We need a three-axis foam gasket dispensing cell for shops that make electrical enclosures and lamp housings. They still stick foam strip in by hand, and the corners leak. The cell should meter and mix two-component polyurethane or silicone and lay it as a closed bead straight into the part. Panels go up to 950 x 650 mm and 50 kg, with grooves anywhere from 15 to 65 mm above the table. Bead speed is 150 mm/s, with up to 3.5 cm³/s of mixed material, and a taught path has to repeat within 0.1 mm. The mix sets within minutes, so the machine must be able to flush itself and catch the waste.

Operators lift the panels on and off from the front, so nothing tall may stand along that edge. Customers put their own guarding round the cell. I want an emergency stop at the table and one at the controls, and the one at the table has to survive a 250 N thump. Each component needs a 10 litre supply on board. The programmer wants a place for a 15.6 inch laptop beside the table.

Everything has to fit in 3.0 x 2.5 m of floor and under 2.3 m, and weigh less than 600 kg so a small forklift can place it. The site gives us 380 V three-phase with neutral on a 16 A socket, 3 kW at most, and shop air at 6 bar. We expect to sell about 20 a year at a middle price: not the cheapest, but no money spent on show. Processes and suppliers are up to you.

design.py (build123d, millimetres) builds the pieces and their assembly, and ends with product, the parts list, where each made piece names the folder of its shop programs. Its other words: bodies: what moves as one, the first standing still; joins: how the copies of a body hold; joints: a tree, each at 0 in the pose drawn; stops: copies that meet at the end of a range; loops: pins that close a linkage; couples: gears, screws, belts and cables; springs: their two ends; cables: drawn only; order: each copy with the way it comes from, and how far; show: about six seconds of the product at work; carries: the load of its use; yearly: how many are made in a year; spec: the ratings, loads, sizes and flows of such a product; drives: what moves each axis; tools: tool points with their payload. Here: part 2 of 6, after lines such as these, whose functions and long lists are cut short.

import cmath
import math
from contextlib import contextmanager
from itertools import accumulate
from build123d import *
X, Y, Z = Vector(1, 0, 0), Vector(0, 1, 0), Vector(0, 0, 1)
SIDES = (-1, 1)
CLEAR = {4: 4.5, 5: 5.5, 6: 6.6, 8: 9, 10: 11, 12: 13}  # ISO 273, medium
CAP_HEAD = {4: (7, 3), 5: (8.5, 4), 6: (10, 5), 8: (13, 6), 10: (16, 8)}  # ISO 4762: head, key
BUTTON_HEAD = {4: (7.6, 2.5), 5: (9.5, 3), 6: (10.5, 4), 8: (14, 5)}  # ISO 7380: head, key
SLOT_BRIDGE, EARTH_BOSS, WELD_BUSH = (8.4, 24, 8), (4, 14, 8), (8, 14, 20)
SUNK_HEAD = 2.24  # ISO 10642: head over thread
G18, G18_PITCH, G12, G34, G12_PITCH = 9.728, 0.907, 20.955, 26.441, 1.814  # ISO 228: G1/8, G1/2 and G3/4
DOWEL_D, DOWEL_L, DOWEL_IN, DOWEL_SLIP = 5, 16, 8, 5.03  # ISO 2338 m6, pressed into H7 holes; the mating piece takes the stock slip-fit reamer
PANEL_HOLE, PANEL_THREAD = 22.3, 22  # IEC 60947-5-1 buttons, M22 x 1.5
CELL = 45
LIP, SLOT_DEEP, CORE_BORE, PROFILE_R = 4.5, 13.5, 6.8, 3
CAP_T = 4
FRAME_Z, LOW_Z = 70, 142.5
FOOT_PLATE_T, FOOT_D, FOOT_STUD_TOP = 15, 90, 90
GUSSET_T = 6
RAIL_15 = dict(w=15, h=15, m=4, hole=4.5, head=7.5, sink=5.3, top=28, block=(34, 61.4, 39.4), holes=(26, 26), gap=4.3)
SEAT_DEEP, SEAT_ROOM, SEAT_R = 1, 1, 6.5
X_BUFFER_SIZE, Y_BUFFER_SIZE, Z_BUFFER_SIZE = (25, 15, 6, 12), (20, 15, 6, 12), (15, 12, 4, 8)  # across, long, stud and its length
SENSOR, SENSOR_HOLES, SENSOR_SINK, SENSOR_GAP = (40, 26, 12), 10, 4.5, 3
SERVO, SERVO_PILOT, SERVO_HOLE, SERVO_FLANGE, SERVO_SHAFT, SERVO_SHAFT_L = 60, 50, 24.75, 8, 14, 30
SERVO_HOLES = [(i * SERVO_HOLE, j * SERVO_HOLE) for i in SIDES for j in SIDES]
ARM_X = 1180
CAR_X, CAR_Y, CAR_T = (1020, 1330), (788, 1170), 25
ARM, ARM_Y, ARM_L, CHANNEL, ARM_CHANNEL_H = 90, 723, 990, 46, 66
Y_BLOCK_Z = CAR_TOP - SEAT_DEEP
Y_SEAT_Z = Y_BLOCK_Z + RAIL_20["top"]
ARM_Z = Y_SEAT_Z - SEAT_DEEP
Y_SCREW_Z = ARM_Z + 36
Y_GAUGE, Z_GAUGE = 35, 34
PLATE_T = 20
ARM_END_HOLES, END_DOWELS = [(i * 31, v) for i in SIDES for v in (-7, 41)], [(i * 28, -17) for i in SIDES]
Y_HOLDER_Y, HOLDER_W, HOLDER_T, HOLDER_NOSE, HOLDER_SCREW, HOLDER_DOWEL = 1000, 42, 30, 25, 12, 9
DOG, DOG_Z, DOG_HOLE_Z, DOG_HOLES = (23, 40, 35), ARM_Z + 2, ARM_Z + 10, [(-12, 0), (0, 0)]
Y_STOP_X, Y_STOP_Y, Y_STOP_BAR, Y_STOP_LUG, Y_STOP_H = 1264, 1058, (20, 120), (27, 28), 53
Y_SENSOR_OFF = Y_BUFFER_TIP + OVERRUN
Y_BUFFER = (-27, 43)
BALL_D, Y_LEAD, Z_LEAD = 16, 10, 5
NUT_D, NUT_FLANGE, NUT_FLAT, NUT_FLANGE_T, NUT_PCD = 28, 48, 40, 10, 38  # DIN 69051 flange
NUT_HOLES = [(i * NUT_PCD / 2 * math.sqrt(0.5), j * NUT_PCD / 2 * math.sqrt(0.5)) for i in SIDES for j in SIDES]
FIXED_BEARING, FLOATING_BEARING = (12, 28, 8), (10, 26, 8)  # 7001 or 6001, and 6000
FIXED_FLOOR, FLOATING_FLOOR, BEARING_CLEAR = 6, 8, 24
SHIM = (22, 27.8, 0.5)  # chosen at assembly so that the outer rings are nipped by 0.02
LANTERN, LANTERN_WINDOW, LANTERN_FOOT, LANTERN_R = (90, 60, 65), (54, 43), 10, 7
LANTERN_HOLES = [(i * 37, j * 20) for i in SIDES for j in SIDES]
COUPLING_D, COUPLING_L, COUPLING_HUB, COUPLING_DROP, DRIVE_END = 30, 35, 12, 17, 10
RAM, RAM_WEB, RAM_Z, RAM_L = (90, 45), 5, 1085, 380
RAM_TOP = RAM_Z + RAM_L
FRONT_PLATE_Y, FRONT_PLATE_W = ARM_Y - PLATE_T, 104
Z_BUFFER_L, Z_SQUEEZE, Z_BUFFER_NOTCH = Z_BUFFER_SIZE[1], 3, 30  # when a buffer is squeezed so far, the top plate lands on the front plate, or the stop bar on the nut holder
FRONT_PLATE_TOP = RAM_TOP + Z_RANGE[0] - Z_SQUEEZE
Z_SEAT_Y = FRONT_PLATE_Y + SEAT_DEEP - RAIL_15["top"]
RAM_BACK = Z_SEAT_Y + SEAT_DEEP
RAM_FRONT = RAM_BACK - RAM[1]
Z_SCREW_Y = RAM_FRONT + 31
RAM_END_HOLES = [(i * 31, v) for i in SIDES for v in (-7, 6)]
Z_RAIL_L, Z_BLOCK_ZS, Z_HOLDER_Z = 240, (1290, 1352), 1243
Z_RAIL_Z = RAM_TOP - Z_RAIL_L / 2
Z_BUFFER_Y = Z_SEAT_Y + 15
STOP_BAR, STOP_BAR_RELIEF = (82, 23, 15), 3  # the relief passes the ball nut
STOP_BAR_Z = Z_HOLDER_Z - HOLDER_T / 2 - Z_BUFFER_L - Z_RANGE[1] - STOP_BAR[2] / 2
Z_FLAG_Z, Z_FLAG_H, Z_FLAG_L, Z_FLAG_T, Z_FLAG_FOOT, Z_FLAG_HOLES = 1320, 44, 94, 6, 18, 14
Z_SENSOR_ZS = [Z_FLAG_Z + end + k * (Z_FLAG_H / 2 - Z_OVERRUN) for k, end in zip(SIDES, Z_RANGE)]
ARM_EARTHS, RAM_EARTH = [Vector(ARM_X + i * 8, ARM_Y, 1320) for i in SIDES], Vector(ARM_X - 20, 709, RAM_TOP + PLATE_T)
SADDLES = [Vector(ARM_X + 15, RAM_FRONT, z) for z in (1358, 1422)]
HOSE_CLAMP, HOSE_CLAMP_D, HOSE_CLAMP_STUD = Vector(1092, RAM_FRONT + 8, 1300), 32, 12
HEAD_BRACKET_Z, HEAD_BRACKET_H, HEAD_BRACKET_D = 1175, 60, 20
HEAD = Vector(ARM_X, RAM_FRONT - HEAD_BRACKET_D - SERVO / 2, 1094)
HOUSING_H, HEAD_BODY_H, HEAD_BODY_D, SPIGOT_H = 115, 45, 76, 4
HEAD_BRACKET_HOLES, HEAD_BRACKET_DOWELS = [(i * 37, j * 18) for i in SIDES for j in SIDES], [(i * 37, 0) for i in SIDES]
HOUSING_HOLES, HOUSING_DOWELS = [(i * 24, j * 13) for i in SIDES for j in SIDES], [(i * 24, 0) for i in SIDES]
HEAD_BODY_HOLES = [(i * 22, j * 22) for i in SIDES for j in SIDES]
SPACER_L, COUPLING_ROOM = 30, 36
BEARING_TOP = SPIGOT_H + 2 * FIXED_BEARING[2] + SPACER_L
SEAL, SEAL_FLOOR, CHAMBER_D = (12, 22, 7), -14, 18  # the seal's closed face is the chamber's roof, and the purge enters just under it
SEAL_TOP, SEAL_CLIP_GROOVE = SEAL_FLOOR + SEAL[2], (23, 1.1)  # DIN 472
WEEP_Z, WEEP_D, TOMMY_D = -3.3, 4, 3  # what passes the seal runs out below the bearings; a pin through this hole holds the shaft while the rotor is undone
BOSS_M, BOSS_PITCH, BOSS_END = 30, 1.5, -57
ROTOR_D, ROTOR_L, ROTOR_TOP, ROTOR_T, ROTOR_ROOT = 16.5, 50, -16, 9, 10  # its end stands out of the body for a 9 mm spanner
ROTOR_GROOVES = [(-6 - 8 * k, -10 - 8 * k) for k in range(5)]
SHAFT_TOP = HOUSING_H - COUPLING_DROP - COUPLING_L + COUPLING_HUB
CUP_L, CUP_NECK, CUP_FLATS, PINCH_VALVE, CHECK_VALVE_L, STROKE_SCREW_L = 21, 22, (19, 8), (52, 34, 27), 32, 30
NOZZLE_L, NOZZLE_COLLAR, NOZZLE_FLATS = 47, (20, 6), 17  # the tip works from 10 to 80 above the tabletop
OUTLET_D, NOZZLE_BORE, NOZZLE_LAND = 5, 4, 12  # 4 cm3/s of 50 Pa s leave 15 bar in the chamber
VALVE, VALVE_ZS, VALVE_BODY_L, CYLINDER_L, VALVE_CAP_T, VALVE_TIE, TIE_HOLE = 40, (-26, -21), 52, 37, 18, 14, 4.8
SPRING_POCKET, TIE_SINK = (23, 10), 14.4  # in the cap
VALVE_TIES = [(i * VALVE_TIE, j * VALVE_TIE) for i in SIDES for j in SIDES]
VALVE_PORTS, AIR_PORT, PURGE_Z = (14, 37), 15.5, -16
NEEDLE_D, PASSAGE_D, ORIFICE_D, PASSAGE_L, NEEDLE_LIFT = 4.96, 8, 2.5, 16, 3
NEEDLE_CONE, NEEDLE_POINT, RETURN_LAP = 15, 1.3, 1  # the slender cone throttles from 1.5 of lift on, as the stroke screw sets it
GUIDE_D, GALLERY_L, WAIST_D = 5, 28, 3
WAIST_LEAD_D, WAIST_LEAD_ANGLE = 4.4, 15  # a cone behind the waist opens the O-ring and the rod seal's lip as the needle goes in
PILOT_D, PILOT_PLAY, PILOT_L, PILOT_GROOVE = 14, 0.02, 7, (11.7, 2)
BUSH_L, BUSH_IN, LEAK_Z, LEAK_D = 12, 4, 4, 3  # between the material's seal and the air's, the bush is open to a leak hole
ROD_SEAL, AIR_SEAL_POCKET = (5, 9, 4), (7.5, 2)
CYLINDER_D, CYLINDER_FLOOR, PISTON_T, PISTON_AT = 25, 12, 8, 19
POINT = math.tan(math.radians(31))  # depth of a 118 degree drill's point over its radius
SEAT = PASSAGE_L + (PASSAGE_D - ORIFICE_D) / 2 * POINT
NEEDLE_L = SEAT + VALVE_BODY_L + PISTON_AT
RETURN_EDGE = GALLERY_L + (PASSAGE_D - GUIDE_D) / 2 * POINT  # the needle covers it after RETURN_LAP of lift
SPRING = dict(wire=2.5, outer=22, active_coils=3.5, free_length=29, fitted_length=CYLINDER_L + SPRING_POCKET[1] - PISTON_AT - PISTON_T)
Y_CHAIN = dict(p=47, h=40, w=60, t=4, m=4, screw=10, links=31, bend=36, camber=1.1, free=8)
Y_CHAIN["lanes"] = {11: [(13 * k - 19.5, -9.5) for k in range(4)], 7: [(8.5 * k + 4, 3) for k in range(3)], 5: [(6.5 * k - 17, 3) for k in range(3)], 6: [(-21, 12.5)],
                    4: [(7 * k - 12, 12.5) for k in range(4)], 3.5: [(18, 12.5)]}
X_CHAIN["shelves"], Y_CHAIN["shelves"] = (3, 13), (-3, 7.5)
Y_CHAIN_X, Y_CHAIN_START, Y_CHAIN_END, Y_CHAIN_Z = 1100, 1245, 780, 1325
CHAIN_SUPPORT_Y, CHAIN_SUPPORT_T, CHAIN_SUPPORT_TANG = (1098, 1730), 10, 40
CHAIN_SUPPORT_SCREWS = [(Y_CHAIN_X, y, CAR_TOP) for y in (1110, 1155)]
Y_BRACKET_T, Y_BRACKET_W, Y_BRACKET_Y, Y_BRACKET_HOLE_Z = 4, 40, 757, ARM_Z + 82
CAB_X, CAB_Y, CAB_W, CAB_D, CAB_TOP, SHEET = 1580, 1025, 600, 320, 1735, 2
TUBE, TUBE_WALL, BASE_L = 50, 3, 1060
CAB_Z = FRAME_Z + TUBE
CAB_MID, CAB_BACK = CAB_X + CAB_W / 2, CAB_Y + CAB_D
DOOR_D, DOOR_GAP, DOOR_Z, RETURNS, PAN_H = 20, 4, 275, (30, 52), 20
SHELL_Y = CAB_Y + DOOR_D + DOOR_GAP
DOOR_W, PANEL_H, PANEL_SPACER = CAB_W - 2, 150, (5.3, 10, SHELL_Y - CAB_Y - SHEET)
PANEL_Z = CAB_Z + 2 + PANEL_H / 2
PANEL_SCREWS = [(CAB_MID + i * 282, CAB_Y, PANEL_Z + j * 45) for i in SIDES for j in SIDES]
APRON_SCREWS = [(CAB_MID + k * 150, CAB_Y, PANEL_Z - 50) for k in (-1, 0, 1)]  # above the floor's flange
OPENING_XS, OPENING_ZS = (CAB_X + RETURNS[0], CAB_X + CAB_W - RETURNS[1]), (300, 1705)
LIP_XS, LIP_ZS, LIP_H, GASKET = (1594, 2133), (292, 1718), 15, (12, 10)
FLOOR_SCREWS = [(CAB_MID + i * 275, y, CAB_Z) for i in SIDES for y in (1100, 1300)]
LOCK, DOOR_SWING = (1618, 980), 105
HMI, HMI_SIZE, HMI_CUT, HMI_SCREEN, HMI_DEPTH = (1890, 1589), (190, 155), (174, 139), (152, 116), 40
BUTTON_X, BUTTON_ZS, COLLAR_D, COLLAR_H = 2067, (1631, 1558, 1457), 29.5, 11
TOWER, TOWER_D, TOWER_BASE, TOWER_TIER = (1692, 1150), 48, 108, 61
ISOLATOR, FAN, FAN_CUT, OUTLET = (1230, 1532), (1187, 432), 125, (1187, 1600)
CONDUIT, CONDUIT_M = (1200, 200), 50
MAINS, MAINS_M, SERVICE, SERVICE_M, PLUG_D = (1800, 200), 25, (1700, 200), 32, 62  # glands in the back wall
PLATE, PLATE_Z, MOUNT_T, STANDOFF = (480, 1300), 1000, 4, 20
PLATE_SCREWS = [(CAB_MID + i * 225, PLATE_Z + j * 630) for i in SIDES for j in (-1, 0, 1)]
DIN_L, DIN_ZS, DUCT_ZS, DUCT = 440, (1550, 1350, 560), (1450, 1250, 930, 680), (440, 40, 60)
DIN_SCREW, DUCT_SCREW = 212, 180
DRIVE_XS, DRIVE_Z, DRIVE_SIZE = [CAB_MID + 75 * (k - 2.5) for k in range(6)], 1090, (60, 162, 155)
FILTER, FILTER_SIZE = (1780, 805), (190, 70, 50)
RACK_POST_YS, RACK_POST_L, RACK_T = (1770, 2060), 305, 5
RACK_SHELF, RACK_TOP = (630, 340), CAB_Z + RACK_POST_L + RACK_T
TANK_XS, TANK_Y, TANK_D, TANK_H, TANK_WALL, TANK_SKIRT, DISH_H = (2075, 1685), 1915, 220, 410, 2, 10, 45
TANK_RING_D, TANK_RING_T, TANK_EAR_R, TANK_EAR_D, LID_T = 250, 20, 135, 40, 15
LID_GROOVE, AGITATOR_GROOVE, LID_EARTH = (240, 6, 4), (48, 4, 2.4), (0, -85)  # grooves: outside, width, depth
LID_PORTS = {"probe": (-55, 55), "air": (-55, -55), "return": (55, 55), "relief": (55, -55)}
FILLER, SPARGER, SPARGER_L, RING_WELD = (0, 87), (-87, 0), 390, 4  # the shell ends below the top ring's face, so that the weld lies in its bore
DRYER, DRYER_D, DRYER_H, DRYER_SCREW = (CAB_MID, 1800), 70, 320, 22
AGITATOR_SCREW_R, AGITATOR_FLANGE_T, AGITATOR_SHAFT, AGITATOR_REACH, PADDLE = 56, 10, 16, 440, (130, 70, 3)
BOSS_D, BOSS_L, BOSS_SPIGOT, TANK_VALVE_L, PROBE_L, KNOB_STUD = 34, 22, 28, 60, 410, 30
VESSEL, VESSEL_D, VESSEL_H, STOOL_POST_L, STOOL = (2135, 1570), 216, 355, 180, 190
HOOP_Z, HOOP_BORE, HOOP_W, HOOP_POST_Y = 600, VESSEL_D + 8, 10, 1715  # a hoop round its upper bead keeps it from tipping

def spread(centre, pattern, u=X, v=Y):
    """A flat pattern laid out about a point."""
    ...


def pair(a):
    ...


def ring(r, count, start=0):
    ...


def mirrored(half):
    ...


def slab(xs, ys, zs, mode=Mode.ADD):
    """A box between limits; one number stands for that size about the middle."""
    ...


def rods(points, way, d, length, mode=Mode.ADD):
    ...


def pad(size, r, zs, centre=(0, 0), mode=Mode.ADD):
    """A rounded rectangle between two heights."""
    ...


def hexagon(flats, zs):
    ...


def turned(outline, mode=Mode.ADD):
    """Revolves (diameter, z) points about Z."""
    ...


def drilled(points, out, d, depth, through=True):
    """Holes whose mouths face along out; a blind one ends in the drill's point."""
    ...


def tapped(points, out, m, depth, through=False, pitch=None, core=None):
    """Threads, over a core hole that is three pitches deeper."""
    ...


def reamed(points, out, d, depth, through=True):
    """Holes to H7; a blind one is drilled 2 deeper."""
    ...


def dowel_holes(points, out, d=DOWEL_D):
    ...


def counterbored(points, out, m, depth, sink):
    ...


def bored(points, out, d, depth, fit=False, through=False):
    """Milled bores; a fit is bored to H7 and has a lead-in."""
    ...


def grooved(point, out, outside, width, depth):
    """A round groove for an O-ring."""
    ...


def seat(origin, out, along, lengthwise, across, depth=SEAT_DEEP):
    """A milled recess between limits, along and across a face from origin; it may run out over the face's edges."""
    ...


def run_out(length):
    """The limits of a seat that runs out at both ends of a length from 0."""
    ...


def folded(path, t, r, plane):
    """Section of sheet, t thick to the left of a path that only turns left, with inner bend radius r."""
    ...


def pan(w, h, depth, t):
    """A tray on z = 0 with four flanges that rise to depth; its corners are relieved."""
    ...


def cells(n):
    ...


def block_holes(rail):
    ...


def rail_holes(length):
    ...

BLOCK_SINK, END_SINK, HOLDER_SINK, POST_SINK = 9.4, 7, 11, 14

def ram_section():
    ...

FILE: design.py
def make_ram():
    """Along z from its lower end, about the ball screw's axis."""
    front, back, section = RAM_FRONT - Z_SCREW_Y, RAM_BACK - Z_SCREW_Y, ram_section()
    with BuildPart() as part:
        extrude(section, amount=RAM_L)
        for i, room in zip(SIDES, (0, SEAT_ROOM)):
            seat((0, back, 0), Y, Z, run_out(RAM_L), (i * (CHANNEL / 2 - 4), i * (Z_GAUGE + RAIL_15["w"] / 2 + room)))
        for z, out in ((0, -Z), (RAM_L, Z)):
            tapped(spread((0, 0, z), RAM_END_HOLES), out, 6, 14)
            dowel_holes(spread((0, 0, z), END_DOWELS), out)
        tapped([(i * Z_GAUGE, back - SEAT_DEEP, Z_RAIL_Z + s - RAM_Z) for i in SIDES for s, _ in rail_holes(Z_RAIL_L)], Y, 4, 12)
        tapped(spread((0, back - SEAT_DEEP, STOP_BAR_Z - RAM_Z), pair(Z_GAUGE)), Y, 5, 10)
        tapped(spread((0, front, HEAD_BRACKET_Z - RAM_Z), HEAD_BRACKET_HOLES, X, Z), -Y, 6, 14)
        dowel_holes(spread((0, front, HEAD_BRACKET_Z - RAM_Z), HEAD_BRACKET_DOWELS, X, Z), -Y)
        tapped([(p.X - ARM_X, front, p.Z - RAM_Z) for p in SADDLES], -Y, 4, RAM_WEB, through=True)
        tapped([(-RAM[0] / 2, HOSE_CLAMP.Y - Z_SCREW_Y, HOSE_CLAMP.Z - RAM_Z)], -X, 6, HOSE_CLAMP_STUD + 2)
        tapped(spread((RAM[0] / 2, front + Z_FLAG_FOOT / 2, Z_FLAG_Z - RAM_Z), pair(Z_FLAG_HOLES), Z, Y), X, 5, 10.5)
    return part.part


def fixed_end(ys, end_holes):
    """End plate that holds a screw's pair of bearings and carries its lantern."""
    pad((ARM, ys[1] - ys[0]), 2, (0, PLATE_T), (0, sum(ys) / 2))
    bored([(0, 0, PLATE_T)], Z, BEARING_CLEAR, PLATE_T, through=True)
    bored([(0, 0, PLATE_T)], Z, FIXED_BEARING[1], PLATE_T - FIXED_FLOOR, fit=True)
    counterbored(spread((0, 0, PLATE_T), end_holes), Z, 6, PLATE_T, END_SINK)
    tapped(spread((0, 0, PLATE_T), LANTERN_HOLES), Z, 6, PLATE_T, through=True)
    reamed(spread((0, 0, PLATE_T), END_DOWELS), Z, DOWEL_SLIP, PLATE_T)


def floating_end(w, ys, end_holes, dowels):
    """End plate in which a screw's far bearing slides."""
    pad((w, ys[1] - ys[0]), 2, (0, PLATE_T), (0, sum(ys) / 2))
    bored([(0, 0, PLATE_T)], Z, BALL_D + 4, PLATE_T, through=True)
    bored([(0, 0, PLATE_T)], Z, FLOATING_BEARING[1], PLATE_T - FLOATING_FLOOR + 1.5, fit=True)
    counterbored(spread((0, 0, PLATE_T), end_holes), Z, 6, PLATE_T, END_SINK)
    reamed(spread((0, 0, PLATE_T), dowels), Z, DOWEL_SLIP, PLATE_T)


ARM_PLATE_LOW = Y_SEAT_Z + 0.5 - Y_SCREW_Z  # the rails pass under the arm's plates


def make_arm_end_plate():
    with BuildPart() as part:
        fixed_end((ARM_PLATE_LOW, ARM_Z + ARM - Y_SCREW_Z), ARM_END_HOLES)
    return part.part


def make_ram_top_plate():
    with BuildPart() as part:
        fixed_end((RAM_FRONT - Z_SCREW_Y, ARM_Y - Z_SCREW_Y), RAM_END_HOLES)
        tapped([RAM_EARTH - Vector(ARM_X, Z_SCREW_Y, RAM_TOP)], Z, 4, 8)
    return part.part


def make_ram_foot_plate():
    with BuildPart() as part:
        floating_end(RAM[0], (-20, Z_SCREW_Y - RAM_FRONT), *([(u, -v) for u, v in holes] for holes in (RAM_END_HOLES, END_DOWELS)))
    return part.part


Z_BLOCKS = [Vector(ARM_X + i * Z_GAUGE, Z_SEAT_Y, z) for i in SIDES for z in Z_BLOCK_ZS]
Z_BLOCK_SCREWS = [p for b in Z_BLOCKS for p in spread((b.X, ARM_Y, b.Z), block_holes(RAIL_15), Z, X)]
Z_HOLDER_DOWELS = spread((ARM_X, FRONT_PLATE_Y, Z_HOLDER_Z), pair(HOLDER_DOWEL), Z, X)
Z_BLOCK_SINK, Z_BUFFER_SINK = 7.5, Z_BUFFER_L - Z_SQUEEZE


def make_front_plate():
    """Closes the arm and carries the Z blocks; y is up from the arm's ball screw, z is forward."""
    top, (_, _, m, stud_l) = FRONT_PLATE_TOP - Y_SCREW_Z, Z_BUFFER_SIZE
    with BuildPart() as part:
        floating_end(FRONT_PLATE_W, (ARM_PLATE_LOW, top), ARM_END_HOLES, END_DOWELS)
        for i, room in zip(SIDES, (SEAT_ROOM, 0)):
            seat((0, 0, PLATE_T), Z, Y, (Z_HOLDER_Z + HOLDER_T / 2 + 1 - Y_SCREW_Z, run_out(top)[1]), (i * (Z_GAUGE - RAIL_15["block"][0] / 2 - room), i * run_out(FRONT_PLATE_W / 2)[1]))
        pad((Z_BUFFER_NOTCH, 2 * Z_BUFFER_SINK), SEAT_R, (0, PLATE_T), (0, top), Mode.SUBTRACT)
        counterbored([(p.X - ARM_X, p.Z - Y_SCREW_Z, 0) for p in Z_BLOCK_SCREWS], -Z, 4, PLATE_T, Z_BLOCK_SINK)
        counterbored(spread((0, Z_HOLDER_Z - Y_SCREW_Z, 0), pair(HOLDER_SCREW)), -Z, 6, PLATE_T, END_SINK)
        dowel_holes([(0, p.Z - Y_SCREW_Z, PLATE_T) for p in Z_HOLDER_DOWELS], Z)
        tapped([(p.X - ARM_X, p.Z - Y_SCREW_Z, 0) for p in ARM_EARTHS], -Z, 4, 8)
        tapped([(0, top - Z_BUFFER_SINK, PLATE_T / 2)], Y, m, stud_l + 2)
        tapped([(FRONT_PLATE_W / 2, z + i * SENSOR_HOLES - Y_SCREW_Z, PLATE_T / 2) for z in Z_SENSOR_ZS for i in SIDES], X, 4, 10)
    return part.part


def nut_holder(reach):
    """The nut's flange seats on z = 0; the foot lies reach below the bore."""
    pad((HOLDER_W, reach + HOLDER_NOSE), 2, (-HOLDER_T, 0), (0, (HOLDER_NOSE - reach) / 2))
    bored([(0, 0, 0)], Z, NUT_D, HOLDER_T, fit=True, through=True)
    tapped(spread((0, 0, 0), NUT_HOLES), Z, 5, 12)
    tapped(spread((0, -reach, -HOLDER_T / 2), pair(HOLDER_SCREW)), -Y, 6, 13.5)
    dowel_holes(spread((0, -reach, -HOLDER_T / 2), pair(HOLDER_DOWEL), Z, X), -Y, DOWEL_SLIP)


def make_y_nut_holder():
    with BuildPart() as part:
        nut_holder(Y_SCREW_Z - Y_BLOCK_Z)
    return part.part


def make_z_nut_holder():
    _, _, m, stud_l = Z_BUFFER_SIZE
    with BuildPart() as part:
        nut_holder(FRONT_PLATE_Y - Z_SCREW_Y)
        tapped([(0, Z_SCREW_Y - Z_BUFFER_Y, -HOLDER_T)], -Z, m, stud_l + 2)
    return part.part


def make_lantern():
    w, d, h = LANTERN
    with BuildPart() as part:
        slab(w, d, (0, h))
        with BuildSketch(Plane.XZ):
            with Locations((0, LANTERN_FOOT + LANTERN_WINDOW[1] / 2)):
                RectangleRounded(*LANTERN_WINDOW, LANTERN_R)
        extrude(amount=d / 2, both=True, mode=Mode.SUBTRACT)
        bored([(0, 0, h)], Z, SERVO_PILOT, h - LANTERN_FOOT - LANTERN_WINDOW[1] + LANTERN_R, fit=True)
        tapped(spread((0, 0, h), SERVO_HOLES), Z, 5, h - LANTERN_FOOT - LANTERN_WINDOW[1] + LANTERN_R, through=True)
        counterbored(spread((0, 0, h), LANTERN_HOLES), Z, 6, h, END_SINK)
        bored([(0, 0, 0)], -Z, BEARING_CLEAR, LANTERN_FOOT, through=True)
        bored([(0, 0, 0)], -Z, FIXED_BEARING[1], FIXED_FLOOR + 2 * FIXED_BEARING[2] + SHIM[2] - PLATE_T, fit=True)
    return part.part


def make_dog():
    with BuildPart() as part:
        pad((DOG[1], DOG[2]), 3, (0, DOG[0]), (0, DOG[2] / 2 - DOG_HOLE_Z + DOG_Z))
        counterbored(spread((0, 0, DOG[0]), DOG_HOLES), Z, 5, DOG[0], 6)
    return part.part


def make_y_stop():
    (w, length), (out, lug) = Y_STOP_BAR, Y_STOP_LUG
    with BuildPart() as part:
        with BuildSketch() as plan:
            RectangleRounded(w, length, 2)
            RectangleRounded(w / 2 + out, lug, 1, align=(Align.MAX, Align.CENTER))
            fillet([v for v in plan.vertices() if abs(v.X + w / 2) < 0.01 and abs(v.Y) < lug], 6.5)
        extrude(amount=Y_STOP_H)
        counterbored(spread((0, 0, Y_STOP_H), pair(10), Y, X), Z, 6, Y_STOP_H, 10)
        tapped([(0, i * Y_SENSOR_OFF + j * SENSOR_HOLES, Y_STOP_H) for i in SIDES for j in SIDES], Z, 4, 10)
        tapped([(Y_BUFFER[0], lug / 2, Y_BUFFER[1])], Y, Y_BUFFER_SIZE[2], lug, through=True)
    return part.part


def make_stop_bar():
    """It seats on z = 0, and y is down. The buffer meets the floor of its notch, and the nut holder the horns on either side."""
    w, t, h = STOP_BAR
    top = -h / 2 - Z_BUFFER_SINK
    with BuildPart() as part:
        pad((w, h + Z_BUFFER_SINK), 2, (0, t), (0, -Z_BUFFER_SINK / 2))
        pad((Z_BUFFER_NOTCH, 2 * Z_BUFFER_SINK), SEAT_R, (0, t), (0, top), Mode.SUBTRACT)
        seat((0, top, 0), -Z, Y, run_out(h + Z_BUFFER_SINK), (-Z_BUFFER_NOTCH / 2, Z_BUFFER_NOTCH / 2), STOP_BAR_RELIEF)
        counterbored(spread((0, 0, t), pair(Z_GAUGE)), Z, 5, t, 6)
    return part.part


Z_FLAG_OUT = (FRONT_PLATE_W - RAM[0]) / 2 + SENSOR[2] + SENSOR_GAP


def make_z_flag():
    """Its foot stands on the ram's side at x = 0; the blade reaches back over the switches."""
    with BuildPart() as part:
        with BuildSketch() as plan:
            Polygon((0, 0), (Z_FLAG_OUT + Z_FLAG_T, 0), (Z_FLAG_OUT + Z_FLAG_T, Z_FLAG_L), (Z_FLAG_OUT, Z_FLAG_L), (Z_FLAG_OUT, Z_FLAG_FOOT), (0, Z_FLAG_FOOT), align=None)
            fillet(plan.vertices().sort_by_distance((Z_FLAG_OUT, Z_FLAG_FOOT, 0))[0], 9)
        extrude(amount=Z_FLAG_H / 2, both=True)
        counterbored(spread((Z_FLAG_OUT + Z_FLAG_T, Z_FLAG_FOOT / 2, 0), pair(Z_FLAG_HOLES), Z, Y), X, 5, Z_FLAG_OUT + Z_FLAG_T, 7)
    return part.part


def make_chain_support():
    """Along y from its first screw; the Y chain's lower run lies on it."""
    start = CHAIN_SUPPORT_SCREWS[0][1]
    with BuildPart() as part:
        with BuildSketch() as plan:
            near, far, shoulder = CHAIN_SUPPORT_Y[0] - start, CHAIN_SUPPORT_Y[1] - start, CAR_Y[1] - start
            Polygon(*mirrored([(CHAIN_SUPPORT_TANG / 2, near), (CHAIN_SUPPORT_TANG / 2, shoulder), (Y_CHAIN["w"] / 2, shoulder + 20), (Y_CHAIN["w"] / 2, far)]), align=None)
            fillet(plan.vertices(), 5)
        extrude(amount=CHAIN_SUPPORT_T)
        drilled([(0, y - start, CHAIN_SUPPORT_T) for _, y, _ in CHAIN_SUPPORT_SCREWS], Z, CLEAR[5], CHAIN_SUPPORT_T)
        tapped(spread((0, Y_CHAIN_START - Y_CHAIN["p"] / 2 - start, CHAIN_SUPPORT_T), pair(Y_CHAIN["screw"])), Z, 4, CHAIN_SUPPORT_T, through=True)
    return part.part


Y_BRACKET_H = Y_CHAIN_Z - Y_CHAIN["h"] / 2 - Y_BRACKET_HOLE_Z


def make_chain_bracket():
    """Its leg lies on the arm's left side at x = 0, about its screws."""
    middle = Y_CHAIN_X - ARM_X + ARM / 2
    section = folded([(0, -10), (0, Y_BRACKET_H), (middle - Y_CHAIN["w"] / 2, Y_BRACKET_H)], Y_BRACKET_T, Y_BRACKET_T, Plane.XZ.offset(Y_BRACKET_W / 2))
    with BuildPart() as part:
        extrude(section, amount=Y_BRACKET_W, dir=Y)
        rods(spread((0, 0, 0), pair(10), Y, Z), -X, CLEAR[5], Y_BRACKET_T, Mode.SUBTRACT)
        tapped(spread((middle, Y_CHAIN_END - Y_CHAIN["p"] / 2 - Y_BRACKET_Y, Y_BRACKET_H), pair(Y_CHAIN["screw"])), Z, 4, Y_BRACKET_T, through=True)
    return part.part


# ======================================================================================================================
# Mixing head
# ======================================================================================================================
def make_head_bracket():
    with BuildPart() as part:
        pad((RAM[0], HEAD_BRACKET_H), 4, (0, HEAD_BRACKET_D))
        counterbored(spread((0, 0, HEAD_BRACKET_D), HEAD_BRACKET_HOLES), Z, 6, HEAD_BRACKET_D, END_SINK)
        tapped(spread((0, 0, HEAD_BRACKET_D), HOUSING_HOLES), Z, 5, 13)
        reamed(spread((0, 0, HEAD_BRACKET_D), HEAD_BRACKET_DOWELS), Z, DOWEL_SLIP, HEAD_BRACKET_D)
        reamed(spread((0, 0, HEAD_BRACKET_D), HOUSING_DOWELS), Z, DOWEL_D, HEAD_BRACKET_D)
    return part.part


def make_mixer_housing():
    z = HEAD_BRACKET_Z - HEAD.Z
    with BuildPart() as part:
        slab(SERVO, SERVO, (0, HOUSING_H))
        bored([(0, 0, HOUSING_H)], Z, COUPLING_ROOM, HOUSING_H - BEARING_TOP - 6)
        bored([(0, 0, HOUSING_H)], Z, SERVO_PILOT, 3.5, fit=True)
        tapped(spread((0, 0, HOUSING_H), SERVO_HOLES), Z, 5, 13.5)
        bored([(0, 0, 0)], -Z, BEARING_CLEAR, BEARING_TOP + 6, through=True)
        bored([(0, 0, 0)], -Z, FIXED_BEARING[1], BEARING_TOP + SHIM[2], fit=True)
        tapped(spread((0, 0, 0), HEAD_BODY_HOLES), -Z, 5, 13)
        counterbored(spread((0, -SERVO / 2, z), HOUSING_HOLES, X, Z), -Y, 5, SERVO, 6)
        dowel_holes(spread((0, SERVO / 2, z), HOUSING_DOWELS, X, Z), Y, DOWEL_SLIP)
        drilled([(0, -SERVO / 2, SHAFT_TOP - COUPLING_HUB / 2)], -Y, 14, (SERVO - COUPLING_ROOM) / 2 + 2)
    return part.part


JOURNAL = FIXED_BEARING[0] - 0.005
SEAL_RELIEF, SEAL_TRACK = [(11.4, 1), (11.4, SEAL_TOP + 1)], [(SEAL[0], SEAL_TOP + 1), (SEAL[0], ROTOR_TOP + 1.5)]
MIXER_SHAFT = [(0, SHAFT_TOP), (DRIVE_END - 1, SHAFT_TOP), (DRIVE_END, SHAFT_TOP - 0.5), (DRIVE_END, BEARING_TOP + 10), (10.8, BEARING_TOP + 10), (12, BEARING_TOP + 9.4), (12, BEARING_TOP + 1),
               (10.6, BEARING_TOP + 1), (10.6, BEARING_TOP - 1), (JOURNAL, BEARING_TOP - 1), (JOURNAL, SPIGOT_H), (16, SPIGOT_H), (16, 1), *SEAL_RELIEF, *SEAL_TRACK, (10.8, ROTOR_TOP),
               (4.6, ROTOR_TOP), (4.6, ROTOR_TOP - 2), (6, ROTOR_TOP - 2), (6, ROTOR_TOP - 10.5), (5, ROTOR_TOP - 11), (0, ROTOR_TOP - 11)]
INNER_SPACER, OUTER_SPACER = (12.2, 16), (24.4, 27.8)


def make_mixer_shaft():
    with BuildPart() as part:
        turned(MIXER_SHAFT)
        drilled([(0, -SEAL_RELIEF[0][0] / 2, WEEP_Z)], -Y, TOMMY_D, SEAL_RELIEF[0][0])
    return part.part


def sleeve(bore, outside, length):
    with BuildPart() as part:
        turned([(bore, 0), (outside, 0), (outside, length), (bore, length)])
    return part.part


def make_inner_spacer():
    return sleeve(*INNER_SPACER, SPACER_L)


def make_outer_spacer():
    return sleeve(*OUTER_SPACER, SPACER_L)


SPIGOT_D = FIXED_BEARING[1] - 0.04
HEAD_TOP_OUTSIDE = [(SPIGOT_D - 1, SPIGOT_H), (SPIGOT_D, SPIGOT_H - 0.5), (SPIGOT_D, 0), (HEAD_BODY_D, 0)]
HEAD_LOW_OUTSIDE = [(BOSS_M - 2, BOSS_END), (BOSS_M, BOSS_END + 1), (BOSS_M, -HEAD_BODY_H - 3), (27.6, -HEAD_BODY_H - 3), (27.6, -HEAD_BODY_H), (HEAD_BODY_D, -HEAD_BODY_H)]
HEAD_TOP_INSIDE = [(24.4, SPIGOT_H), (24.4, 3), (SEAL[1], 1.8), (SEAL[1], SEAL_FLOOR), (CHAMBER_D, SEAL_FLOOR)]
HEAD_LOW_INSIDE = [(CHAMBER_D + 1, BOSS_END), (CHAMBER_D, BOSS_END + 0.5)]


def make_head_body():
    with BuildPart() as part:
        turned(HEAD_TOP_OUTSIDE + HEAD_LOW_OUTSIDE[::-1] + HEAD_LOW_INSIDE + HEAD_TOP_INSIDE[::-1])
        rods([(0, 0, SEAL_TOP)], Z, *SEAL_CLIP_GROOVE, Mode.SUBTRACT)
        slab(SERVO, SERVO, (BOSS_END, SPIGOT_H), Mode.INTERSECT)
        counterbored(spread((0, 0, -HEAD_BODY_H), HEAD_BODY_HOLES), -Z, 5, HEAD_BODY_H, 6)
        for i, z in zip(SIDES, VALVE_ZS):
            face = Vector(i * SERVO / 2, 0, z)
            bored([face], X * i, PILOT_D, PILOT_L + 0.2, fit=True)
            drilled([face], X * i, PASSAGE_D, PASSAGE_L, through=False)
            reamed([face], X * i, ORIFICE_D, (SERVO - CHAMBER_D) / 2 + 0.5)
            tapped(spread(face, VALVE_TIES, Y, Z), X * i, 4, 10)
            drilled([(0, i * SERVO / 2, WEEP_Z)], Y * i, WEEP_D, (SERVO - SEAL[1]) / 2 + 0.5)
        tapped([(0, -SERVO / 2, PURGE_Z)], -Y, G18, 8, pitch=G18_PITCH, core=8.8)
        drilled([(0, -SERVO / 2, PURGE_Z)], -Y, 3, (SERVO - CHAMBER_D) / 2 + 0.5)
    return part.part


def make_mixer_rotor():
    with BuildPart() as part:
        grooves = [p for a, b in ROTOR_GROOVES for p in ((ROTOR_D, a), (ROTOR_ROOT, a), (ROTOR_ROOT, b), (ROTOR_D, b))]
        turned([(0, 0), (ROTOR_D, 0), *grooves, (ROTOR_D, -ROTOR_L), (0, -ROTOR_L)])
        slab(ROTOR_D + 1, ROTOR_T, (-ROTOR_L, 0), Mode.INTERSECT)
        tapped([(0, 0, 0)], Z, 6, 13)
    return part.part


def spanner_flats(d, flats, zs):
    for j in SIDES:
        seat((0, j * d / 2, 0), Y * j, Z, zs, (-d / 2 - SEAT_R, d / 2 + SEAT_R), (d - flats) / 2)


CUP_OUTSIDE = [(G18 - 1.2, -CUP_L - 8), (G18, -CUP_L - 7.4), (G18, -CUP_L - 2), (8.3, -CUP_L - 2), (8.3, -CUP_L), (CUP_NECK, -CUP_L), (CUP_NECK, -4), (27, -4), (27, 0)]
CUP_DEEP = ROTOR_L - ROTOR_TOP + BOSS_END + 1
CUP_INSIDE = [(22.4, 0), (22.4, -1.2), (CHAMBER_D, -1.2), (CHAMBER_D, -CUP_DEEP), (OUTLET_D, -CUP_DEEP - (CHAMBER_D - OUTLET_D) / 2 * POINT)]


def make_chamber_cup():
    with BuildPart() as part:
        turned(CUP_OUTSIDE + CUP_INSIDE + [(OUTLET_D, -CUP_L - 8)])
        spanner_flats(CUP_NECK, CUP_FLATS[0], (CUP_FLATS[1] - CUP_L, -CUP_L - 14))
    return part.part


UNION_D, UNION_TOP, UNION_LOW = 36, 9, -7
UNION_INSIDE = [(BOSS_M, UNION_TOP), (BOSS_M, -1), (30.4, -1), (30.4, -4), (22.4, -4), (22.4, UNION_LOW)]


def make_union_nut():
    with BuildPart() as part:
        turned(UNION_INSIDE + [(UNION_D - 2, UNION_LOW), (UNION_D, UNION_LOW + 1), (UNION_D, UNION_TOP - 1), (UNION_D - 2, UNION_TOP)])
    return part.part


NOZZLE_TIP = [(NOZZLE_BORE + 2, -NOZZLE_L), (8, NOZZLE_LAND - 2 - NOZZLE_L), (8, -NOZZLE_COLLAR[1] - 4), (16, -NOZZLE_COLLAR[1]), (NOZZLE_COLLAR[0], -NOZZLE_COLLAR[1]), (NOZZLE_COLLAR[0], 0)]
NOZZLE_STUD = [(G18 - 1.2, 8), (G18, 7.4), (G18, 2), (8.3, 2), (8.3, 0)]
NOZZLE_INSIDE = [(OUTLET_D, 8), (OUTLET_D, NOZZLE_LAND - NOZZLE_L), (NOZZLE_BORE, NOZZLE_LAND - NOZZLE_L - (OUTLET_D - NOZZLE_BORE) / 2 * POINT), (NOZZLE_BORE, -NOZZLE_L)]


def make_nozzle():
    with BuildPart() as part:
        turned(NOZZLE_TIP + NOZZLE_STUD[::-1] + NOZZLE_INSIDE)
        spanner_flats(NOZZLE_COLLAR[0], NOZZLE_FLATS, (-NOZZLE_COLLAR[1] - 8, 8))
    return part.part


VALVE_BAR, PILOT_FIT = 56, PILOT_D - PILOT_PLAY
PILOT_GROOVE_ZS = (-(PILOT_L + PILOT_GROOVE[1]) / 2, -(PILOT_L - PILOT_GROOVE[1]) / 2)
PILOT = [(PILOT_FIT - 1, -PILOT_L), (PILOT_FIT, 0.5 - PILOT_L), (PILOT_FIT, PILOT_GROOVE_ZS[0]), *[(PILOT_GROOVE[0], z) for z in PILOT_GROOVE_ZS], (PILOT_FIT, PILOT_GROOVE_ZS[1]), (PILOT_FIT, 0), (VALVE_BAR, 0)]

def make_valve_body():
    """Along z from the head's flat. The feed port opens into the gallery, the return port into the needle's guide; both look along +y."""
    with BuildPart() as part:
        turned(PILOT + [(VALVE_BAR, VALVE_BODY_L), (GUIDE_D, VALVE_BODY_L), (GUIDE_D, RETURN_EDGE), (PASSAGE_D, GALLERY_L), (PASSAGE_D, -PILOT_L)])
        slab(VALVE, VALVE, (-PILOT_L, VALVE_BODY_L), Mode.INTERSECT)
        bored([(0, 0, VALVE_BODY_L)], Z, PILOT_D, BUSH_IN, fit=True)
        bored([(0, 0, VALVE_BODY_L)], Z, ROD_SEAL[1], BUSH_IN + ROD_SEAL[2], fit=True)
        drilled(spread((0, 0, VALVE_BODY_L), VALVE_TIES), Z, TIE_HOLE, VALVE_BODY_L)
        tapped([(0, VALVE / 2, z) for z in VALVE_PORTS], Y, G18, 8, pitch=G18_PITCH, core=8.8)
        drilled([(0, VALVE / 2, z) for z in VALVE_PORTS], Y, 4.5, VALVE / 2 - 1)
    return part.part


BUSH_GROOVE, BUSH_GROOVE_ZS = 11, [BUSH_IN + LEAK_Z + k * 2 for k in SIDES]
BUSH_OUTSIDE = [(PILOT_FIT - 0.6, 0), (PILOT_FIT, 0.3), (PILOT_FIT, BUSH_GROOVE_ZS[0]), *[(BUSH_GROOVE, z) for z in BUSH_GROOVE_ZS], (PILOT_FIT, BUSH_GROOVE_ZS[1]), (PILOT_FIT, BUSH_L - 0.3), (PILOT_FIT - 0.6, BUSH_L)]


def make_valve_bush():
    with BuildPart() as part:
        turned([(GUIDE_D, 0), *BUSH_OUTSIDE, (GUIDE_D, BUSH_L)])
        drilled([(0, BUSH_GROOVE / 2, BUSH_IN + LEAK_Z)], Y, LEAK_D, BUSH_GROOVE)
    return part.part


def make_valve_cylinder():
    pocket_floor = BUSH_L - BUSH_IN + AIR_SEAL_POCKET[1]
    with BuildPart() as part:
        slab(VALVE, VALVE, (0, CYLINDER_L))
        bored([(0, 0, CYLINDER_L)], Z, CYLINDER_D, CYLINDER_L - CYLINDER_FLOOR, fit=True)
        bored([(0, 0, 0)], -Z, PILOT_D, BUSH_L - BUSH_IN + 0.1, fit=True)
        bored([(0, 0, 0)], -Z, AIR_SEAL_POCKET[0], pocket_floor)
        drilled([(0, 0, pocket_floor)], -Z, GUIDE_D + 0.3, CYLINDER_FLOOR - pocket_floor)
        drilled(spread((0, 0, CYLINDER_L), VALVE_TIES), Z, TIE_HOLE, CYLINDER_L)
        tapped([(0, VALVE / 2, AIR_PORT)], Y, 5, (VALVE - CYLINDER_D) / 2 + 0.4, through=True)
        drilled([(0, -VALVE / 2, LEAK_Z)], -Y, LEAK_D, (VALVE - PILOT_D) / 2 + 0.5)
    return part.part


def make_valve_cap():
    with BuildPart() as part:
        slab(VALVE, VALVE, (0, VALVE_CAP_T))
        bored([(0, 0, 0)], -Z, *SPRING_POCKET)
        tapped([(0, 0, VALVE_CAP_T)], Z, 6, VALVE_CAP_T - SPRING_POCKET[1], through=True)
        counterbored(spread((0, 0, VALVE_CAP_T), VALVE_TIES), Z, 4, VALVE_CAP_T, TIE_SINK)
        drilled([(0, 7.2, VALVE_CAP_T)], Z, 2, VALVE_CAP_T - SPRING_POCKET[1])  # vent
    return part.part


NEEDLE_TIP = [(d, (d - ORIFICE_D) / 2 / math.tan(math.radians(NEEDLE_CONE))) for d in (NEEDLE_POINT, NEEDLE_D)]
NEEDLE_TAIL = [(3.2, NEEDLE_L + 7.5), (4, NEEDLE_L + 7.1), (4, NEEDLE_L + 1.5), (3, NEEDLE_L + 1.5), (3, NEEDLE_L), (NEEDLE_D - 0.5, NEEDLE_L), (NEEDLE_D, NEEDLE_L - 1)]
WAIST_ZS = (SEAT + RETURN_EDGE - RETURN_LAP, SEAT + VALVE_PORTS[1] + 2)
WAIST_LEAD = [(d, WAIST_ZS[1] + (d - WAIST_LEAD_D) / 2 / math.tan(math.radians(WAIST_LEAD_ANGLE))) for d in (WAIST_LEAD_D, NEEDLE_D)]
PISTON_D, PISTON_GROOVE = CYLINDER_D - 0.2, (21.7, 2.7)


def make_needle():
    """z = 0 is the circle on which it seats. Shut, its waist leads the feed to the return port; lifted, its shank closes that way."""
    near, far = WAIST_ZS
    with BuildPart() as part:
        turned([(0, NEEDLE_TIP[0][1]), *NEEDLE_TIP, (NEEDLE_D, near), (WAIST_D, near), (WAIST_D, far), *WAIST_LEAD, *NEEDLE_TAIL[::-1], (0, NEEDLE_TAIL[0][1])])
    return part.part


def make_piston():
    root, w = PISTON_GROOVE
    a, b = (PISTON_T - w) / 2, (PISTON_T + w) / 2
    with BuildPart() as part:
        turned([(4, 0), (PISTON_D - 0.6, 0), (PISTON_D, 0.3), (PISTON_D, a), (root, a), (root, b), (PISTON_D, b), (PISTON_D, PISTON_T - 0.3), (PISTON_D - 0.6, PISTON_T), (4, PISTON_T)])
    return part.part


def make_valve_spring():
    return sleeve(SPRING["outer"] - 2 * SPRING["wire"], SPRING["outer"], SPRING["fitted_length"])


# ======================================================================================================================
# Cabinet, rack and tanks
# ======================================================================================================================
SHELL_D, SHELL_H, DOOR_H = CAB_BACK - SHELL_Y, CAB_TOP - CAB_Z, CAB_TOP - DOOR_Z
SHELL = Vector(CAB_MID, SHELL_Y, CAB_Z)
DOOR = Vector(CAB_MID, CAB_Y, DOOR_Z + DOOR_H / 2)
PAN = Vector(CAB_MID, SHELL_Y + SHELL_D / 2, 0)
BASE_SIDE_L, BASE_XS = BASE_L - 2 * TUBE, (CAB_X + TUBE / 2, CAB_X + CAB_W - TUBE / 2)
TUBE_R = 4.5


def square_tube(length):
    pad((TUBE, TUBE), TUBE_R, (0, length))
    pad((TUBE - 2 * TUBE_WALL, TUBE - 2 * TUBE_WALL), TUBE_R - TUBE_WALL, (0, length), mode=Mode.SUBTRACT)


def make_base_end():
    with BuildPart() as part:
        square_tube(CAB_W)
        drilled([(0, -TUBE / 2, x - CAB_X) for x in BASE_XS], -Y, 14, TUBE_WALL)
    return part.part


def make_base_side():
    with BuildPart() as part:
        square_tube(BASE_SIDE_L)
        drilled([(0, TUBE / 2, y - CAB_Y - TUBE) for _, y, _ in FLOOR_SCREWS[:2]], Y, WELD_BUSH[1] + 0.2, TUBE_WALL)
    return part.part


def make_base_tie():
    with BuildPart() as part:
        square_tube(CAB_W - 2 * TUBE)
        drilled([(0, -TUBE / 2, CAB_W / 2 - TUBE)], -Y, 5, TUBE_WALL)  # vent
    return part.part


def vented_post(length):
    with BuildPart() as part:
        square_tube(length)
        drilled([(0, TUBE / 2, 25)], Y, 5, TUBE_WALL)  # vent
    return part.part


def make_rack_post():
    return vented_post(RACK_POST_L)


def make_stool_post():
    return vented_post(STOOL_POST_L)


def make_hoop_post():
    return vented_post(HOOP_Z - CAB_Z)


def make_vessel_hoop():
    """About the vessel's axis; its tab closes the top of the post."""
    x, y = BASE_XS[1] - VESSEL[0], HOOP_POST_Y - VESSEL[1]
    with BuildPart() as part:
        with BuildSketch():
            Circle(HOOP_BORE / 2 + HOOP_W)
            with Locations((x, y + TUBE / 2)):
                RectangleRounded(TUBE, y, TUBE_R, align=(Align.CENTER, Align.MAX))
            Circle(HOOP_BORE / 2, mode=Mode.SUBTRACT)
        extrude(amount=RACK_T)
    return part.part


TANK_FEET = ring(TANK_EAR_R, 4, 45)


def make_rack_shelf():
    with BuildPart() as part:
        pad(RACK_SHELF, 10, (0, RACK_T))
        for x in TANK_XS:
            rods([(x - CAB_MID, 0, 0)], Z, TANK_D + 4, RACK_T, Mode.SUBTRACT)
            rods(spread((x - CAB_MID, 0, 0), TANK_FEET), Z, CLEAR[10], RACK_T, Mode.SUBTRACT)
        rods(spread((DRYER[0] - CAB_MID, DRYER[1] - TANK_Y, 0), pair(DRYER_SCREW)), Z, CLEAR[6], RACK_T, Mode.SUBTRACT)
    return part.part


def make_stool_plate():
    with BuildPart() as part:
        rods([(0, 0, 0)], Z, STOOL, RACK_T)
    return part.part


def make_cabinet_shell():
    w = CAB_W / 2
    section = folded([(w - RETURNS[1], 0), (w, 0), (w, SHELL_D), (-w, SHELL_D), (-w, 0), (RETURNS[0] - w, 0)], SHEET, SHEET, Plane.XY)
    with BuildPart() as part:
        extrude(section, amount=SHELL_H, dir=Z)
        rods([Vector(x, SHELL_Y, z) - SHELL for x, _, z in PANEL_SCREWS], Y, 6.4, SHEET, Mode.SUBTRACT)
        rods([Vector(x, CAB_BACK, z) - SHELL for x, z in PLATE_SCREWS], -Y, CLEAR[6], SHEET, Mode.SUBTRACT)
        for (x, z), m in ((MAINS, MAINS_M), (SERVICE, SERVICE_M)):
            rods([Vector(x, CAB_BACK, z) - SHELL], -Y, m + 0.3, SHEET, Mode.SUBTRACT)
        rods([Vector(CAB_X + CAB_W, *ISOLATOR) - SHELL], -X, PANEL_HOLE, SHEET, Mode.SUBTRACT)
        rods([Vector(CAB_X, *CONDUIT) - SHELL], X, CONDUIT_M + 0.5, SHEET, Mode.SUBTRACT)
        for i, (y, z) in zip(SIDES, (OUTLET, FAN)):
            with Locations((i * w, y - SHELL_Y, z - CAB_Z)):
                Box(4 * SHEET, FAN_CUT, FAN_CUT, mode=Mode.SUBTRACT)
    return part.part


def make_cabinet_roof():
    with BuildPart() as part:
        pan(CAB_W - 2 * SHEET, SHELL_D - 2 * SHEET, PAN_H, SHEET)
        rods([(TOWER[0] - PAN.X, PAN.Y - TOWER[1], 0)], Z, PANEL_HOLE, SHEET, Mode.SUBTRACT)
    return part.part


def make_cabinet_floor():
    with BuildPart() as part:
        pan(CAB_W - 2 * SHEET, SHELL_D - 2 * SHEET, PAN_H, SHEET)
        rods([(x - PAN.X, y - PAN.Y, 0) for x, y, _ in FLOOR_SCREWS], Z, 11, SHEET, Mode.SUBTRACT)
    return part.part


def flat_strip(w, h, holes=()):
    """Flat sheet from its corner."""
    with BuildPart() as part:
        slab((0, w), (0, h), (0, SHEET))
        if holes:
            rods(holes, Z, 6.4, SHEET, Mode.SUBTRACT)
    return part.part


def make_lintel():
    return flat_strip(OPENING_XS[1] - OPENING_XS[0], CAB_TOP - OPENING_ZS[1])


def make_apron():
    return flat_strip(OPENING_XS[1] - OPENING_XS[0], OPENING_ZS[0] - CAB_Z, [(x - OPENING_XS[0], z - CAB_Z, 0) for x, _, z in APRON_SCREWS])


def make_side_lip():
    return flat_strip(LIP_ZS[1] - LIP_ZS[0] + SHEET, LIP_H)


def make_cross_lip():
    return flat_strip(LIP_XS[1] - LIP_XS[0] - SHEET, LIP_H)


def make_door():
    """Its face lies on z = 0; y points down the door."""
    with BuildPart() as part:
        pan(DOOR_W, DOOR_H, DOOR_D, SHEET)
        rods([(x - DOOR.X, DOOR.Z - z, 0) for x, z in [LOCK] + [(BUTTON_X, z) for z in BUTTON_ZS]], Z, PANEL_HOLE, SHEET, Mode.SUBTRACT)
        with Locations((HMI[0] - DOOR.X, DOOR.Z - HMI[1], 0)):
            Box(*HMI_CUT, 4 * SHEET, mode=Mode.SUBTRACT)
    return part.part


def make_plinth_panel():
    with BuildPart() as part:
        pan(DOOR_W, PANEL_H, DOOR_D + DOOR_GAP, SHEET)
        rods([(x - CAB_MID, PANEL_Z - z, 0) for x, _, z in PANEL_SCREWS + APRON_SCREWS], Z, 6, SHEET, Mode.SUBTRACT)
    return part.part


DIN_SCREWS = [(CAB_MID + i * DIN_SCREW, z) for z in DIN_ZS for i in SIDES]
DUCT_SCREWS = [(CAB_MID + i * DUCT_SCREW, z) for z in DUCT_ZS for i in SIDES]
DRIVE_SCREWS = [(x, DRIVE_Z + j * (DRIVE_SIZE[1] / 2 + 6)) for x in DRIVE_XS for j in SIDES]
FILTER_SCREWS = [(FILTER[0] + i * (FILTER_SIZE[0] / 2 + 7), FILTER[1]) for i in SIDES]
EARTH_STUD = (CAB_MID + 200, 440)


def make_mounting_plate():
    with BuildPart() as part:
        pad(PLATE, 8, (0, MOUNT_T))
        rods([(x - CAB_MID, z - PLATE_Z, 0) for x, z in PLATE_SCREWS], Z, 8, MOUNT_T, Mode.SUBTRACT)
        tapped([(x - CAB_MID, z - PLATE_Z, MOUNT_T) for x, z in DIN_SCREWS + DUCT_SCREWS + DRIVE_SCREWS + FILTER_SCREWS + [EARTH_STUD]], Z, 4, MOUNT_T, through=True)
    return part.part


def make_tank_shell():
    return sleeve(TANK_D - 2 * TANK_WALL, TANK_D, TANK_H + TANK_SKIRT - RING_WELD)


DISH_R, DISH_FLAT, DISH_SKIRT = 25, 30, 25


def dish_line(grown):
    """The dished end from its middle to its rim, grown outward from the inside face."""
    slope = math.atan2(DISH_H - DISH_SKIRT, TANK_D / 2 - TANK_WALL - DISH_FLAT)
    r = TANK_D / 2 - TANK_WALL + grown
    knee = DISH_FLAT + grown * math.tan(slope / 2)
    with BuildLine() as line:
        FilletPolyline((BOSS_SPIGOT / 2, -DISH_H - grown), (knee, -DISH_H - grown), (r, -DISH_H - grown + (r - knee) * math.tan(slope)), (r, 0), radius=DISH_R + grown)
    return line.line


def make_tank_dish():
    inner, outer = dish_line(0), dish_line(TANK_WALL)
    with BuildPart() as part:
        with BuildSketch(Plane.XZ):
            with BuildLine():
                add([inner, outer])
                Line((BOSS_SPIGOT / 2, -DISH_H), (BOSS_SPIGOT / 2, -DISH_H - TANK_WALL))
                Line((TANK_D / 2 - TANK_WALL, 0), (TANK_D / 2, 0))
            make_face()
        revolve(axis=Axis.Z)
    return part.part


TANK_BOSS = [(BOSS_SPIGOT - 0.2, TANK_WALL), (BOSS_SPIGOT - 0.2, 0), (BOSS_D, 0), (BOSS_D, 1 - BOSS_L), (BOSS_D - 2, -BOSS_L)]


def make_tank_boss():
    with BuildPart() as part:
        turned([(G12, TANK_WALL), *TANK_BOSS, (G12, -BOSS_L)])
    return part.part


def eared_disc(t):
    with BuildSketch() as plan:
        Circle(TANK_RING_D / 2)
        SlotCenterToCenter(2 * TANK_EAR_R, TANK_EAR_D)
        SlotCenterToCenter(2 * TANK_EAR_R, TANK_EAR_D, rotation=90)
        fillet([v for v in plan.vertices() if abs(math.hypot(v.X, v.Y) - TANK_RING_D / 2) < 0.01], 6)
    extrude(plan.sketch, amount=t)


def make_tank_ring():
    with BuildPart() as part:
        eared_disc(TANK_RING_T)
        rods([(0, 0, 0)], Z, TANK_D + 0.4, TANK_RING_T, Mode.SUBTRACT)
        tapped(spread((0, 0, TANK_RING_T), ring(TANK_EAR_R, 4)), Z, 10, TANK_RING_T, through=True)
    return part.part


AGITATOR_HOLES = ring(AGITATOR_SCREW_R, 4, 45)


def tank_lid():
    eared_disc(LID_T)
    drilled(spread((0, 0, LID_T), ring(TANK_EAR_R, 4)), Z, 12, LID_T)
    tapped(spread((0, 0, LID_T), LID_PORTS.values()), Z, G12, LID_T, through=True, pitch=G12_PITCH, core=19)
    tapped([(*FILLER, LID_T)], Z, G34, LID_T, through=True, pitch=G12_PITCH, core=24.5)
    grooved((0, 0, 0), -Z, *LID_GROOVE)


def make_tank_lid():
    with BuildPart() as part:
        tank_lid()
    return part.part


def make_agitator_lid():
    with BuildPart() as part:
        tank_lid()
        rods([(0, 0, 0)], Z, AGITATOR_SHAFT + 4, LID_T, Mode.SUBTRACT)
        grooved((0, 0, LID_T), Z, *AGITATOR_GROOVE)
        tapped(spread((0, 0, LID_T), AGITATOR_HOLES), Z, 6, 7.5)
        tapped([(*LID_EARTH, LID_T)], Z, 4, 8)
        tapped([(*SPARGER, LID_T)], Z, G12, LID_T, through=True, pitch=G12_PITCH, core=19)
    return part.part


def make_paddle():
    with BuildPart() as part:
        pad(PADDLE[:2], 12, (0, PADDLE[2]))
        rods(spread((0, 0, 0), pair(PADDLE[0] * 0.3)), Z, 24, PADDLE[2], Mode.SUBTRACT)
        rods(spread((0, 0, 0), pair(15), Y, X), Z, CLEAR[5], PADDLE[2], Mode.SUBTRACT)
    return part.part


# ======================================================================================================================
# Bought parts: fasteners and frame fittings
# ======================================================================================================================
def key_socket(key, top, depth):
    with BuildSketch(Plane.XY.offset(top)) as plan:
        RegularPolygon(key / 2, 6, major_radius=False)
    extrude(plan.sketch, amount=-depth, mode=Mode.SUBTRACT)


def make_cap_screw(m, length):
    head, key = CAP_HEAD[m]
    with BuildPart() as part:
        turned([(0, m), (head - 0.2 * m, m), (head, 0.9 * m), (head, 0), (m, 0), (m, -length), (0, -length)])
        key_socket(key, m, m / 2)
    return part.part


def make_button_screw(m, length):
    (head, key), h = BUTTON_HEAD[m], 0.55 * m
    with BuildPart() as part:
        turned([(0, h), (1.25 * key, h), (0.8 * head, 0.62 * h), (head, 0.15 * h), (head, 0), (m, 0), (m, -length), (0, -length)])
        key_socket(key, h, 0.6 * h)
    return part.part


def make_sunk_screw(m, length):
    with BuildPart() as part:
        turned([(0, 0), (SUNK_HEAD * m, 0), (m, (1 - SUNK_HEAD) * m / 2), (m, -length), (0, -length)])
        key_socket(BUTTON_HEAD[m][1], 0, m / 3)
    return part.part


def make_set_screw(m, length):
    with BuildPart() as part:
        turned([(0, 0), (m, 0), (m, 0.75 - length), (m - 1.5, -length), (0, -length)])
        key_socket(m / 2, 0, m / 2)
    return part.part


def make_nut(m, flats, height):
    with BuildPart() as part:
        hexagon(flats, (0, height))
        rods([(0, 0, 0)], Z, m, height, Mode.SUBTRACT)
    return part.part


def make_hammer_nut(m):
    """For slot 10; it bears under the lips on z = 0, and the slot runs along x."""
    with BuildPart() as part:
        turned([(m, 2.5), (9.6, 2.5), (9.6, 0), (19.5, 0), (19.5, -3.5), (14.5, -6), (m, -6)])
        slab(9.8, 20, 20, Mode.INTERSECT)
    return part.part


def make_clinch_nut():
    with BuildPart() as part:
        turned([(5, -0.9), (6.4, -0.9), (6.4, 0), (8.7, 0), (8.7, 2), (5, 2)])
    return part.part


def make_o_ring(bore, cord):
    with BuildPart() as part:
        Torus((bore + cord) / 2, cord / 2)
    return part.part


def make_gusset(size):
    r, w, s, rows = size
    with BuildPart() as part:
        with BuildSketch(Plane.XZ):
            Circle(r)
            Rectangle(r, r, align=Align.MIN, mode=Mode.INTERSECT)
        extrude(amount=w / 2, both=True)
        slab((GUSSET_T, r), w - 8, (GUSSET_T, r), Mode.SUBTRACT)
        rods([(s, y, 0) for y in rows], Z, CLEAR[8], GUSSET_T, Mode.SUBTRACT)
        rods([(0, y, s) for y in rows], X, CLEAR[8], GUSSET_T, Mode.SUBTRACT)
    return part.part


def make_end_cap(nx, ny):
    """One round pin locates it in a core bore; the others are flat, and give along the profile's width."""
    with BuildPart() as part:
        pad((nx * CELL, ny * CELL), PROFILE_R, (0, CAP_T))
        rods([(x, cells(ny)[0], 0) for x in cells(nx)], -Z, CORE_BORE + 0.08, 10)
        for x in cells(nx)[1:]:
            for i in SIDES:
                slab((x + i, x + i * CORE_BORE), ny * CELL, (-10, 0), Mode.SUBTRACT)
    return part.part


def make_slot_cover(length):
    """Along z, flush with the profile's face at y = 0; its barbs catch behind the lips."""
    with BuildPart() as part:
        with BuildSketch():
            Polygon(*mirrored([(5.5, 0), (4.95, 0.6), (4.95, LIP), (5.4, LIP), (4.5, LIP + 1.5), (3.9, LIP + 1.5), (3.9, 1)]), align=None)
        extrude(amount=length)
    return part.part


def make_table_foot():
    with BuildPart() as part:
        turned([(0, 0), (FOOT_D, 0), (FOOT_D, 14), (FOOT_D - 10, 20), (30, 27), (16, 27), (16, FOOT_STUD_TOP), (0, FOOT_STUD_TOP)])
        hexagon(24, (27, 35))
    return part.part


def make_cabinet_foot():
    with BuildPart() as part:
        turned([(0, 0), (62, 0), (62, 7), (46, 19), (22, 26), (12, 26), (12, FRAME_Z + TUBE / 2), (0, FRAME_Z + TUBE / 2)])
        hexagon(17, (26, 33))
    return part.part


def make_tube_plug():
    with BuildPart() as part:
        pad((TUBE, TUBE), TUBE_R, (0, 2))
        pad((TUBE - 2 * TUBE_WALL, TUBE - 2 * TUBE_WALL), TUBE_R - TUBE_WALL, (-14, 0))
        pad((TUBE - 10, TUBE - 10), 1, (-14, 0), mode=Mode.SUBTRACT)
    return part.part


def make_buffer(size):
    d, length, m, stud_l = size
    with BuildPart() as part:
        turned([(0, length), (d - 3, length), (d, 2), (d, 0), (m, 0), (m, -stud_l), (0, -stud_l)])
    return part.part


def make_dowel():
    with BuildPart() as part:
        turned([(0, 0), (DOWEL_D - 1, 0), (DOWEL_D, 0.5), (DOWEL_D, DOWEL_L - 0.5), (DOWEL_D - 1, DOWEL_L), (0, DOWEL_L)])
    return part.part
